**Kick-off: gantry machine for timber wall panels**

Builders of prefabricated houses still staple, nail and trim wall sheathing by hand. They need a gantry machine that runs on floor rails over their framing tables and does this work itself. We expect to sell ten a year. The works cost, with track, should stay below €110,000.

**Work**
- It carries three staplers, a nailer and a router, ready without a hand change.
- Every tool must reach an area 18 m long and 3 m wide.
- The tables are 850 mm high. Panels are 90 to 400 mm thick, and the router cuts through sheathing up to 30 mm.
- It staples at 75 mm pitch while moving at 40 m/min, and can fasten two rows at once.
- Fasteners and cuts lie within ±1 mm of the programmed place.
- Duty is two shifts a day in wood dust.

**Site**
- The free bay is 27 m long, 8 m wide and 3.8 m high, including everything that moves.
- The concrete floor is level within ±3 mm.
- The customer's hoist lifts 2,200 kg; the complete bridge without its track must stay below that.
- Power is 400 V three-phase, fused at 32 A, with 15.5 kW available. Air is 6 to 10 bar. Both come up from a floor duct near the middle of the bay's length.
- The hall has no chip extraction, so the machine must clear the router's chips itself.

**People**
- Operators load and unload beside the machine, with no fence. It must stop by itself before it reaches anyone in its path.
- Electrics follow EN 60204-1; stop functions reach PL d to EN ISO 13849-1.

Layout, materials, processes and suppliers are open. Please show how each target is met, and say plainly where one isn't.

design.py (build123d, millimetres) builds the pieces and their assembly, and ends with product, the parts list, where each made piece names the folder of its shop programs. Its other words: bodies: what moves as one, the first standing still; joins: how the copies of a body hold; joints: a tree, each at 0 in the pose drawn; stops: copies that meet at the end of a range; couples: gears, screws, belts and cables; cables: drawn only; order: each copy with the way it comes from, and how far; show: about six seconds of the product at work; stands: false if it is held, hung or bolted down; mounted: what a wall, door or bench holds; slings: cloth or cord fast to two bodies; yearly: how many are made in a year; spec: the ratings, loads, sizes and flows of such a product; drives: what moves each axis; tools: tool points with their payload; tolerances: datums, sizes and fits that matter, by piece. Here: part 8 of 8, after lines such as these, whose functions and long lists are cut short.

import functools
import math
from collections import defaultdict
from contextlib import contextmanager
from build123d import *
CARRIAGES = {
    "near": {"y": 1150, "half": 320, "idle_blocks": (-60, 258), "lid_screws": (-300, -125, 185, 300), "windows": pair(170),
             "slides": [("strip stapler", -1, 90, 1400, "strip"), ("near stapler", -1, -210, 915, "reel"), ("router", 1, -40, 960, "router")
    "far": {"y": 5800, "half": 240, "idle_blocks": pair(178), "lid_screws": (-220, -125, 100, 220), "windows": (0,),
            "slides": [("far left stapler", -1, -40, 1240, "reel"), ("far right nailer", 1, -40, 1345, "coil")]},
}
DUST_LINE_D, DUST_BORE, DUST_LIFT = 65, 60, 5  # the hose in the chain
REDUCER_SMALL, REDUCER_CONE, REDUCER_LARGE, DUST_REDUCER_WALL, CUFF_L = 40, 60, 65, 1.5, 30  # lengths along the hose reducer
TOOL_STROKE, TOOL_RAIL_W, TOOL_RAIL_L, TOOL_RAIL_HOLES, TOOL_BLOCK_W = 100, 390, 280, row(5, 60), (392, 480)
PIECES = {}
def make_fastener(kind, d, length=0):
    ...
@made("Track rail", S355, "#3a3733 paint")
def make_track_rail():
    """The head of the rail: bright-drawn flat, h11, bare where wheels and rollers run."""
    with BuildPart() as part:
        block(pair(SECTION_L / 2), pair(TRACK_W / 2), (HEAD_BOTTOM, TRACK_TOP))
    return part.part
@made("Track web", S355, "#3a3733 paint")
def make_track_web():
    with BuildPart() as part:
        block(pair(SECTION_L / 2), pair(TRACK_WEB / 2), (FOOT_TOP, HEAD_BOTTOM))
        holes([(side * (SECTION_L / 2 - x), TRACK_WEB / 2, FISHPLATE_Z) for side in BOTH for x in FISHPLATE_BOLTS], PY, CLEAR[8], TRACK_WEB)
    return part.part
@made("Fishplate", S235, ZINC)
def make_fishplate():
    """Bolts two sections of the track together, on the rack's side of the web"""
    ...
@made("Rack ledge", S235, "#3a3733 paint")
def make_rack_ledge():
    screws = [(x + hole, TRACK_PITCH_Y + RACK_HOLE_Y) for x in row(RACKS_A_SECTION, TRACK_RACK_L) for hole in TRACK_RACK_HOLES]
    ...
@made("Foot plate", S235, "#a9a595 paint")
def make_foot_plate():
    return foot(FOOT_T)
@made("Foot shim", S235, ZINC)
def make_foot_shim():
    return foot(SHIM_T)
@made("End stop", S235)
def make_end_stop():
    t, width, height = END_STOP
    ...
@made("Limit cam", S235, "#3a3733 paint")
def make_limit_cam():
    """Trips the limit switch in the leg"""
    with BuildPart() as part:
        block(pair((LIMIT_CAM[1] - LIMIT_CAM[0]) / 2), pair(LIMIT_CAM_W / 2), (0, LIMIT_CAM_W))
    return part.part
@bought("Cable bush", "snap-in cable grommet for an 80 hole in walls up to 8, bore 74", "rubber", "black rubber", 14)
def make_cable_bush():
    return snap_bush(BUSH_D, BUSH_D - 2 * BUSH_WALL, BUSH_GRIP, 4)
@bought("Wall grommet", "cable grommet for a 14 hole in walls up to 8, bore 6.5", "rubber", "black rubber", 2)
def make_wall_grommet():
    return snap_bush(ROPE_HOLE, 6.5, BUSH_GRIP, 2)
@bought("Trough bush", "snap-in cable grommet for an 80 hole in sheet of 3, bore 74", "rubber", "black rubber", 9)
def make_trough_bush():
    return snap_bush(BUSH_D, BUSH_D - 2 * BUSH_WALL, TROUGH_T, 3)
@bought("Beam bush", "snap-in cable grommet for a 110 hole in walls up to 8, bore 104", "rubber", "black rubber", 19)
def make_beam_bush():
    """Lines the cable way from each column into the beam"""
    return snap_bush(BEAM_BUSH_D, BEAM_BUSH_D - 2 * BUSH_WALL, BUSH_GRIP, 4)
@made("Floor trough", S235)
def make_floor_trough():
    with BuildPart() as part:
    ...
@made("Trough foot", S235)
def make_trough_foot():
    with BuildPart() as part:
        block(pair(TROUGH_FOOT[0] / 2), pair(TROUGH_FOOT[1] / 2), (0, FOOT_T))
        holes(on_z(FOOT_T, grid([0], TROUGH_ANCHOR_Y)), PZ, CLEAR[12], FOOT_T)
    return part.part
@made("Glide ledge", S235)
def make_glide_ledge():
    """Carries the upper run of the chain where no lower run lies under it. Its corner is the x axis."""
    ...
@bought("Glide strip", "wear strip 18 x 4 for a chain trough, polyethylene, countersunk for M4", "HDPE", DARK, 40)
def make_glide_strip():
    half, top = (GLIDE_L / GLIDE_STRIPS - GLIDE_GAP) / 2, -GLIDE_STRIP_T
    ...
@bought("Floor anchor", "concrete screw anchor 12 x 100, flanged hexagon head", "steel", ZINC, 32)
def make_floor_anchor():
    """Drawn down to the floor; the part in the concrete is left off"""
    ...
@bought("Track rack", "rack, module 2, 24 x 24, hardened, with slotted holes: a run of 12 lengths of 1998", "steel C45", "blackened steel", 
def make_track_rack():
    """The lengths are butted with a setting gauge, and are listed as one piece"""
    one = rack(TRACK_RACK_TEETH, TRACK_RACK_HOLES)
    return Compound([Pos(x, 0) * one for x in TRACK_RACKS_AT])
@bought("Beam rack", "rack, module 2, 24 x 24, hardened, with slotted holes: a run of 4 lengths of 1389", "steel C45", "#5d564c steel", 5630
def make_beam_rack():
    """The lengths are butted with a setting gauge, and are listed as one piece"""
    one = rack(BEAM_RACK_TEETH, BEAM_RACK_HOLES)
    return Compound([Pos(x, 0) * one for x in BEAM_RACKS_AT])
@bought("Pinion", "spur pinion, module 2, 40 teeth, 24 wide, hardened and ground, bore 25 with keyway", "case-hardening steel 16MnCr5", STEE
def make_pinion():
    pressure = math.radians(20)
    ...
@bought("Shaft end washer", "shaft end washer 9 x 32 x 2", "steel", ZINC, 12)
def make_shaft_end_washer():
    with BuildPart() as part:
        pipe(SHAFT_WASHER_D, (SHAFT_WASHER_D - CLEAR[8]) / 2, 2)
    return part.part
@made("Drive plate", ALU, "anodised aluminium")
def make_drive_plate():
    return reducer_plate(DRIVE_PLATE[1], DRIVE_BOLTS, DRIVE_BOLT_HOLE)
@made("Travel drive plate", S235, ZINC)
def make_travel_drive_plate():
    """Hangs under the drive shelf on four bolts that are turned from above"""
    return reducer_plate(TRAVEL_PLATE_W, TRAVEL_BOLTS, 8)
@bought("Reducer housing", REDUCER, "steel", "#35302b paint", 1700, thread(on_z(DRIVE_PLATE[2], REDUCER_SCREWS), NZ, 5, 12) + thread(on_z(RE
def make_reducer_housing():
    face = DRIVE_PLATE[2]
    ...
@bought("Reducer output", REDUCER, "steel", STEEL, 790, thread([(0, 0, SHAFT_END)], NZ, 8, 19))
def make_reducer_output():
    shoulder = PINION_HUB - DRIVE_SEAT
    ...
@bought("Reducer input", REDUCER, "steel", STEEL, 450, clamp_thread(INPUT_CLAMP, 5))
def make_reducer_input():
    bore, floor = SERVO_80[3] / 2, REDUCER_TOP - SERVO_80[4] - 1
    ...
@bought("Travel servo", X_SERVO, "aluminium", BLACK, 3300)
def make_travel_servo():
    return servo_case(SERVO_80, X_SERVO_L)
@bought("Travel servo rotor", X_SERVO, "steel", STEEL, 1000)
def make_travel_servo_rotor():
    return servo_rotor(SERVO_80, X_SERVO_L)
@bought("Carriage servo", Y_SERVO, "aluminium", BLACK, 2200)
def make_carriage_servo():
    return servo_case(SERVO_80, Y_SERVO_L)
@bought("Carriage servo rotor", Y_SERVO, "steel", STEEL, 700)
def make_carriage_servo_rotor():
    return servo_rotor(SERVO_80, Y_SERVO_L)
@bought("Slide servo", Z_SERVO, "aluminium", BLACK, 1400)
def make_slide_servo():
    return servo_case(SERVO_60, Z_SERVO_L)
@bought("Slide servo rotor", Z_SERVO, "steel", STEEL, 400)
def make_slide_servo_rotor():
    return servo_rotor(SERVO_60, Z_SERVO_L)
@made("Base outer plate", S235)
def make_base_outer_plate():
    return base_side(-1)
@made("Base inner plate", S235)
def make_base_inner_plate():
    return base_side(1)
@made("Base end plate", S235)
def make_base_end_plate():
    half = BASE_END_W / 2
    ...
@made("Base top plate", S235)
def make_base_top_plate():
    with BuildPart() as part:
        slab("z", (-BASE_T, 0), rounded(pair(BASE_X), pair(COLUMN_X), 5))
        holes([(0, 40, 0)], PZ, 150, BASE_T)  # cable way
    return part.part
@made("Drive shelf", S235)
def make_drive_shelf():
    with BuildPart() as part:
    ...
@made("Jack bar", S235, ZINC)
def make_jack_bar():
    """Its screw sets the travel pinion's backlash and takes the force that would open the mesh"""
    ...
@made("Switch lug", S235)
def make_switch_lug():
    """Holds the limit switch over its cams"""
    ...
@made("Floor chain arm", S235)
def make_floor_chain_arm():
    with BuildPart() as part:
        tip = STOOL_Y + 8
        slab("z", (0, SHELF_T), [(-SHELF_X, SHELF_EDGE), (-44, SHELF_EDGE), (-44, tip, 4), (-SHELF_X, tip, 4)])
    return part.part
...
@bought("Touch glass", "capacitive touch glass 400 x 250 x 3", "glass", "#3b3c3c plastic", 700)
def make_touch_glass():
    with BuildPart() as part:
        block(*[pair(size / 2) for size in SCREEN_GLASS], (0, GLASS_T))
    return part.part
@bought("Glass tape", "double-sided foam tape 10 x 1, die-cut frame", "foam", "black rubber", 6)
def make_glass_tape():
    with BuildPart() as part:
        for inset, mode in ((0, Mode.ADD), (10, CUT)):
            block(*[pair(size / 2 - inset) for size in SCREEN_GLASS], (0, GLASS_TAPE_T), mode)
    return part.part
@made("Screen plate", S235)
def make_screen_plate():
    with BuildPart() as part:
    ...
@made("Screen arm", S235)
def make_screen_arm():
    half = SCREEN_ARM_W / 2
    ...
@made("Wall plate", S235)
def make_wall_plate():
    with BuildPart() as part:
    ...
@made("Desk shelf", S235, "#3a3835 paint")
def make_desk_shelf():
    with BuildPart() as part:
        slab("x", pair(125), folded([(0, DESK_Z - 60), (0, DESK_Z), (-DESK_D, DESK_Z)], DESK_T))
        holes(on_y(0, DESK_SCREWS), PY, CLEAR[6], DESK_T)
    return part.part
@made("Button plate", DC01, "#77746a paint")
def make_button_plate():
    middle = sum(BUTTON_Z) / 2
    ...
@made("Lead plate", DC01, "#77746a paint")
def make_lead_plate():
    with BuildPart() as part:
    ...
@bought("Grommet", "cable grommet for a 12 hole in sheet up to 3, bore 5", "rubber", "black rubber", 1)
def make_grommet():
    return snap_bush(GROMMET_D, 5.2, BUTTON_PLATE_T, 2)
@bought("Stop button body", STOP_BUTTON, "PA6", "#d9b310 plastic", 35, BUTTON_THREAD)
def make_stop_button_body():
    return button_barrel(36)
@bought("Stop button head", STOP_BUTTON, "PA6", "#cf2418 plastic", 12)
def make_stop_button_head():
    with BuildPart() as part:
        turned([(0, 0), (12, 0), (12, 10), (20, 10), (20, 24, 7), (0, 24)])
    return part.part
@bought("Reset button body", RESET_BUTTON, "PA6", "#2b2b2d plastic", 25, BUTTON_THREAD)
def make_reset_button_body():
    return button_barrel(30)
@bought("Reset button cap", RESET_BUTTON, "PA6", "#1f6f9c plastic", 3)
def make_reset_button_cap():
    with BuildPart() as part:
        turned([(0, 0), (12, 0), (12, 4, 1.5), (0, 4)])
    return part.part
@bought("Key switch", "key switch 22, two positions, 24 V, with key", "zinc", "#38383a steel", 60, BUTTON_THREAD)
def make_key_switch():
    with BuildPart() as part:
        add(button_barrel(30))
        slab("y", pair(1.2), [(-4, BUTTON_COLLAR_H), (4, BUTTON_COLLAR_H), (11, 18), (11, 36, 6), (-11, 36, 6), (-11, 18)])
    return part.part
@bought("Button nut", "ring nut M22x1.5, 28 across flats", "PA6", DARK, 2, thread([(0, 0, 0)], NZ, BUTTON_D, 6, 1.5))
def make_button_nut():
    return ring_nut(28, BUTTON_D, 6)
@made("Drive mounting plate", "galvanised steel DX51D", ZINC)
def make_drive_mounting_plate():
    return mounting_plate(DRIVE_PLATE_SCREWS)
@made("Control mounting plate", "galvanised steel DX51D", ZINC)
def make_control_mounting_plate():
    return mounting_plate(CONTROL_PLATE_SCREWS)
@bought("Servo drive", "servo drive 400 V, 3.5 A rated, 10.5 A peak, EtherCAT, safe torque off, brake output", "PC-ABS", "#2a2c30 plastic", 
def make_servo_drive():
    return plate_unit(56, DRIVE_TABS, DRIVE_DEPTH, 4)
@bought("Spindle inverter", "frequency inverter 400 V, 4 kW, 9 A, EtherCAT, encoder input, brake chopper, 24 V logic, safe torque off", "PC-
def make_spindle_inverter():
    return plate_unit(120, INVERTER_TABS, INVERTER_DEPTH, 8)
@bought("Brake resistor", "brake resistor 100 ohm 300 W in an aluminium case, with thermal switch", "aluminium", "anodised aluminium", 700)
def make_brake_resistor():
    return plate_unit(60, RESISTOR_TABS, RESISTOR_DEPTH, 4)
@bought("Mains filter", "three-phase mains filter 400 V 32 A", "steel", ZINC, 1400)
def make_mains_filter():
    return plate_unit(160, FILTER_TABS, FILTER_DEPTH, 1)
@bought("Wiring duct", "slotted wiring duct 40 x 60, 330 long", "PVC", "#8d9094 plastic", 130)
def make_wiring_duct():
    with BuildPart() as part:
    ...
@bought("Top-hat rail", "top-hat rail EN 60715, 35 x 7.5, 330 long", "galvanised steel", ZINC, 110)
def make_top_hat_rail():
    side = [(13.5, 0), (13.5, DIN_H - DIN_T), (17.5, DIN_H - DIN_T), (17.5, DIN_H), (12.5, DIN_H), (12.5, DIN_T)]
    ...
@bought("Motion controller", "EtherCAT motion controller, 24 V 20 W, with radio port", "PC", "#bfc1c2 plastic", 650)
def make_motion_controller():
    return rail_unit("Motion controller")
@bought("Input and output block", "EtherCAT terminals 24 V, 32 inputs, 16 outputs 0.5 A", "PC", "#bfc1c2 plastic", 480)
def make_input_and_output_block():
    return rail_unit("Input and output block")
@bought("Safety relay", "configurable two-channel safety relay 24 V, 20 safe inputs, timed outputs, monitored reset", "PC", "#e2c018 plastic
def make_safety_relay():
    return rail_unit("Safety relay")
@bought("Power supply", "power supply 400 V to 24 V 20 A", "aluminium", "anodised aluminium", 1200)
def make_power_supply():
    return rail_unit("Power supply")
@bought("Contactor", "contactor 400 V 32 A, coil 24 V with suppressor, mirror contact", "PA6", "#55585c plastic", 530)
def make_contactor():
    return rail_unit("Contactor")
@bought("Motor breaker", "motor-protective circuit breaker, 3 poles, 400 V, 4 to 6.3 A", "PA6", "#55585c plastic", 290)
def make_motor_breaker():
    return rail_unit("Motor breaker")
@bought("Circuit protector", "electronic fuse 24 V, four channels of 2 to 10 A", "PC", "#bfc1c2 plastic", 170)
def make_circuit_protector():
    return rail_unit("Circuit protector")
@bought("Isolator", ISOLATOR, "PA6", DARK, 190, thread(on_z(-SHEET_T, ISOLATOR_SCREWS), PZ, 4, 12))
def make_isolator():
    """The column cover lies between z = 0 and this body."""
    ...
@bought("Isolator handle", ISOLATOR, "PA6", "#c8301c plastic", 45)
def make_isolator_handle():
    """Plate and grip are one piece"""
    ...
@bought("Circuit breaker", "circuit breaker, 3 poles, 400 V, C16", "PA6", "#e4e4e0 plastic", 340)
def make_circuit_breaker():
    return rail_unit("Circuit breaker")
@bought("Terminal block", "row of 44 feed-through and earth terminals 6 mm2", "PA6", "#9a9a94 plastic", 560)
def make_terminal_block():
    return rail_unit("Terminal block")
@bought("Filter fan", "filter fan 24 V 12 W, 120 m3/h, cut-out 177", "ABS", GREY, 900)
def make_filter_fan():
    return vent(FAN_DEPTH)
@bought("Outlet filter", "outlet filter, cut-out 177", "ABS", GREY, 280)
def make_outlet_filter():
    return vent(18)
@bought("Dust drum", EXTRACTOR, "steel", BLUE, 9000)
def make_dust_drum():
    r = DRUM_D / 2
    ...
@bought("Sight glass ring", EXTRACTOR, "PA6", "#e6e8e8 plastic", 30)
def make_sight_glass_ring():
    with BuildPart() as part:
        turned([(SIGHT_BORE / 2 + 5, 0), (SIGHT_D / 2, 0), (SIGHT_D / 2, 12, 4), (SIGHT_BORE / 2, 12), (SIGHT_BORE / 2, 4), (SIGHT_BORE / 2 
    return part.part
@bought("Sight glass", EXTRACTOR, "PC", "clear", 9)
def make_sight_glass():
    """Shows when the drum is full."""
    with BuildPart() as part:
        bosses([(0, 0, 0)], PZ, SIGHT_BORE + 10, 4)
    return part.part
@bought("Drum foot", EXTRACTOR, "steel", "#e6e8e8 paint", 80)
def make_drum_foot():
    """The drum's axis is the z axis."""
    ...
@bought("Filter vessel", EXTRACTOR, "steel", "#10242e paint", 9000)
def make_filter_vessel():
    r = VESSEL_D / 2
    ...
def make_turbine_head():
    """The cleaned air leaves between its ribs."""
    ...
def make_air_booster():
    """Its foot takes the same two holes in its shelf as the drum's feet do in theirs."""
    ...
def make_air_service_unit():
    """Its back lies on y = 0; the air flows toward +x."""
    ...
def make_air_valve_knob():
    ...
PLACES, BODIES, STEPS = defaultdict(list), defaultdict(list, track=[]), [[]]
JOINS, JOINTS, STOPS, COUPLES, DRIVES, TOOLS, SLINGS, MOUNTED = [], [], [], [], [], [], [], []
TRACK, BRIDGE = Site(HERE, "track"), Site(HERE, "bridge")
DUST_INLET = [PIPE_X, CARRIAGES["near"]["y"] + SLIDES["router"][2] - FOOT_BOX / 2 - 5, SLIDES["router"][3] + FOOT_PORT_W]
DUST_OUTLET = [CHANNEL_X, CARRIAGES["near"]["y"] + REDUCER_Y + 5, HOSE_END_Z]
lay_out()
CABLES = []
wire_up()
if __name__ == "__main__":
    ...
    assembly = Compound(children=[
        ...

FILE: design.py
        *[place * make_turbine_head() for place in PLACES["Turbine head"]],  # Turbine head
        *[place * make_air_booster() for place in PLACES["Air booster"]],  # Air booster
        *[place * make_air_service_unit() for place in PLACES["Air service unit"]],  # Air service unit
        *[place * make_air_valve_knob() for place in PLACES["Air valve knob"]],  # Air valve knob
        *[place * make_fastener("Countersunk screw", 4, 8) for place in PLACES["Countersunk screw M4x8"]],  # Countersunk screw M4x8
        *[place * make_fastener("Hex bolt", 8, 25) for place in PLACES["Hex bolt M8x25"]],  # Hex bolt M8x25
        *[place * make_fastener("Cap screw", 6, 30) for place in PLACES["Cap screw M6x30"]],  # Cap screw M6x30
        *[place * make_fastener("Set screw", 6, 6) for place in PLACES["Set screw M6x6"]],  # Set screw M6x6
        *[place * make_fastener("Nut", 14) for place in PLACES["Nut M14"]],  # Nut M14
        *[place * make_fastener("Hex bolt", 14, 40) for place in PLACES["Hex bolt M14x40"]],  # Hex bolt M14x40
        *[place * make_fastener("Hex bolt", 8, 16) for place in PLACES["Hex bolt M8x16"]],  # Hex bolt M8x16
        *[place * make_fastener("Washer", 6) for place in PLACES["Washer M6"]],  # Washer M6
        *[place * make_fastener("Hex bolt", 6, 16) for place in PLACES["Hex bolt M6x16"]],  # Hex bolt M6x16
        *[place * make_fastener("Cap screw", 5, 16) for place in PLACES["Cap screw M5x16"]],  # Cap screw M5x16
        *[place * make_fastener("Cap screw", 5, 40) for place in PLACES["Cap screw M5x40"]],  # Cap screw M5x40
        *[place * make_fastener("Cap screw", 5, 20) for place in PLACES["Cap screw M5x20"]],  # Cap screw M5x20
        *[place * make_fastener("Cap screw", 8, 20) for place in PLACES["Cap screw M8x20"]],  # Cap screw M8x20
        *[place * make_fastener("Cap screw", 6, 20) for place in PLACES["Cap screw M6x20"]],  # Cap screw M6x20
        *[place * make_fastener("Washer", 8) for place in PLACES["Washer M8"]],  # Washer M8
        *[place * make_fastener("Cap screw", 6, 25) for place in PLACES["Cap screw M6x25"]],  # Cap screw M6x25
        *[place * make_fastener("Nut", 6) for place in PLACES["Nut M6"]],  # Nut M6
        *[place * make_fastener("Hex bolt", 6, 35) for place in PLACES["Hex bolt M6x35"]],  # Hex bolt M6x35
        *[place * make_fastener("Button screw", 6, 10) for place in PLACES["Button screw M6x10"]],  # Button screw M6x10
        *[place * make_fastener("Hex bolt", 8, 30) for place in PLACES["Hex bolt M8x30"]],  # Hex bolt M8x30
        *[place * make_fastener("Hex bolt", 12, 25) for place in PLACES["Hex bolt M12x25"]],  # Hex bolt M12x25
        *[place * make_fastener("Cap screw", 8, 25) for place in PLACES["Cap screw M8x25"]],  # Cap screw M8x25
        *[place * make_fastener("Cap screw", 5, 14) for place in PLACES["Cap screw M5x14"]],  # Cap screw M5x14
        *[place * make_fastener("Cap screw", 4, 16) for place in PLACES["Cap screw M4x16"]],  # Cap screw M4x16
        *[place * make_fastener("Cap screw", 4, 12) for place in PLACES["Cap screw M4x12"]],  # Cap screw M4x12
        *[place * make_fastener("Cap screw", 5, 65) for place in PLACES["Cap screw M5x65"]],  # Cap screw M5x65
        *[place * make_fastener("Button screw", 6, 16) for place in PLACES["Button screw M6x16"]],  # Button screw M6x16
        *[place * make_fastener("Button screw", 5, 10) for place in PLACES["Button screw M5x10"]],  # Button screw M5x10
        *[place * make_fastener("Cap screw", 8, 16) for place in PLACES["Cap screw M8x16"]],  # Cap screw M8x16
        *[place * make_fastener("Cap screw", 5, 12) for place in PLACES["Cap screw M5x12"]],  # Cap screw M5x12
        *[place * make_fastener("Cap screw", 10, 30) for place in PLACES["Cap screw M10x30"]],  # Cap screw M10x30
        *[place * make_fastener("Cap screw", 5, 30) for place in PLACES["Cap screw M5x30"]],  # Cap screw M5x30
        *[place * make_fastener("Cap screw", 5, 35) for place in PLACES["Cap screw M5x35"]],  # Cap screw M5x35
        *[place * make_fastener("Button screw", 5, 8) for place in PLACES["Button screw M5x8"]],  # Button screw M5x8
        *[place * make_fastener("Cap screw", 6, 35) for place in PLACES["Cap screw M6x35"]],  # Cap screw M6x35
        *[place * make_fastener("Hex bolt", 6, 55) for place in PLACES["Hex bolt M6x55"]],  # Hex bolt M6x55
        *[place * make_fastener("Cap screw", 6, 16) for place in PLACES["Cap screw M6x16"]],  # Cap screw M6x16
        *[place * make_fastener("Button screw", 5, 12) for place in PLACES["Button screw M5x12"]],  # Button screw M5x12
        *[place * make_fastener("Cap screw", 5, 10) for place in PLACES["Cap screw M5x10"]],  # Cap screw M5x10
        *[place * make_fastener("Cap screw", 3, 8) for place in PLACES["Cap screw M3x8"]],  # Cap screw M3x8
        *[place * make_fastener("Button screw", 5, 16) for place in PLACES["Button screw M5x16"]],  # Button screw M5x16
        *[place * make_fastener("Button screw", 6, 8) for place in PLACES["Button screw M6x8"]],  # Button screw M6x8
        *[place * make_fastener("Hex bolt", 6, 10) for place in PLACES["Hex bolt M6x10"]],  # Hex bolt M6x10
        *[place * make_fastener("Nut", 8) for place in PLACES["Nut M8"]],  # Nut M8
        *[place * make_fastener("Cap screw", 5, 8) for place in PLACES["Cap screw M5x8"]],  # Cap screw M5x8
        *[place * make_fastener("Cap screw", 4, 8) for place in PLACES["Cap screw M4x8"]],  # Cap screw M4x8
        *[place * make_fastener("Hex bolt", 6, 12) for place in PLACES["Hex bolt M6x12"]],  # Hex bolt M6x12
        *[place * make_fastener("Cap screw", 6, 10) for place in PLACES["Cap screw M6x10"]],  # Cap screw M6x10
        *[place * make_fastener("Button screw", 4, 12) for place in PLACES["Button screw M4x12"]],  # Button screw M4x12
        *[place * make_fastener("Nut", 4) for place in PLACES["Nut M4"]],  # Nut M4
        *[place * make_fastener("Countersunk screw", 5, 16) for place in PLACES["Countersunk screw M5x16"]],  # Countersunk screw M5x16
        *[place * make_fastener("Nut", 5) for place in PLACES["Nut M5"]],  # Nut M5
        *[place * make_fastener("Button screw", 6, 12) for place in PLACES["Button screw M6x12"]],  # Button screw M6x12
        *[place * make_fastener("Button screw", 4, 10) for place in PLACES["Button screw M4x10"]],  # Button screw M4x10
        *[place * make_fastener("Cap screw", 6, 14) for place in PLACES["Cap screw M6x14"]],  # Cap screw M6x14
        *[place * make_fastener("Button screw", 4, 16) for place in PLACES["Button screw M4x16"]],  # Button screw M4x16
        *[place * make_fastener("Button screw", 4, 8) for place in PLACES["Button screw M4x8"]],  # Button screw M4x8
        *[place * make_fastener("Cap screw", 4, 45) for place in PLACES["Cap screw M4x45"]],  # Cap screw M4x45
    ])

STROKES = [f"{name} stroke" for name in SLIDES if name != "router"]

product = {
    "name": "Floor-rail multifunction bridge (gantry robot) for stapling and routing timber-frame panels",
    "yearly": 10,
    "pieces": PIECES,
    "bodies": dict(BODIES),
    "joins": JOINS,
    "joints": JOINTS,
    "stops": STOPS,
    "couples": COUPLES,
    "slings": SLINGS,  # the energy chains and the loop of conduit
    "drives": DRIVES,
    "tools": TOOLS,
    "cables": CABLES,
    "order": STEPS[0],
    "show": [
        {"move": {"bridge": 600, "near carriage": 700, "far carriage": -900, "near stapler slide": 125, "router slide": 60}, "seconds": 1.2},
        {"move": {"strip stapler slide": -310, "far left stapler slide": -200, "far right nailer slide": -305}, "seconds": 0.8},
        {"move": dict.fromkeys(STROKES, -TOOL_STROKE), "seconds": 0.4},
        {"move": {"near carriage": 1500, "far carriage": -1600}, "seconds": 1.2, "steady": True},
        {"move": {**dict.fromkeys(STROKES, 0), "router slide": -20, "router spindle": 720}, "seconds": 0.4},
        {"move": {"router slide": -45, "router foot": 25, "router spindle": 1440}, "seconds": 0.3, "steady": True},
        {"move": {"bridge": 0, "router spindle": 3600}, "seconds": 0.9, "steady": True},
        {"move": {name: 0 for name in ["near carriage", "far carriage", "router foot", *[f"{slide} slide" for slide in SLIDES]]}, "seconds": 1.2},
    ],
    "stands": False,  # the track is anchored, and rollers under its heads hold the bridge down
    "mounted": MOUNTED,
    "tolerances": {"together": [["Slide plate", f"{end.title()} {word} side"] for end in CARRIAGES for word in ("drive", "idle")]},  # the dowel holes
    # The bridge weighs 1912 kg; the 1450 kg of track, racks and floor chain are an estimate.
    "spec": {"size": [24000, 7000, 3300], "grams": 1912000 + 1450000, "volts": 400, "watts": 15500,
             "flows": [{"of": "air", "bar": 0.15, "in": DUST_INLET, "out": DUST_OUTLET, "bore": DUST_BORE - 2 * DUST_REDUCER_WALL}]},
}
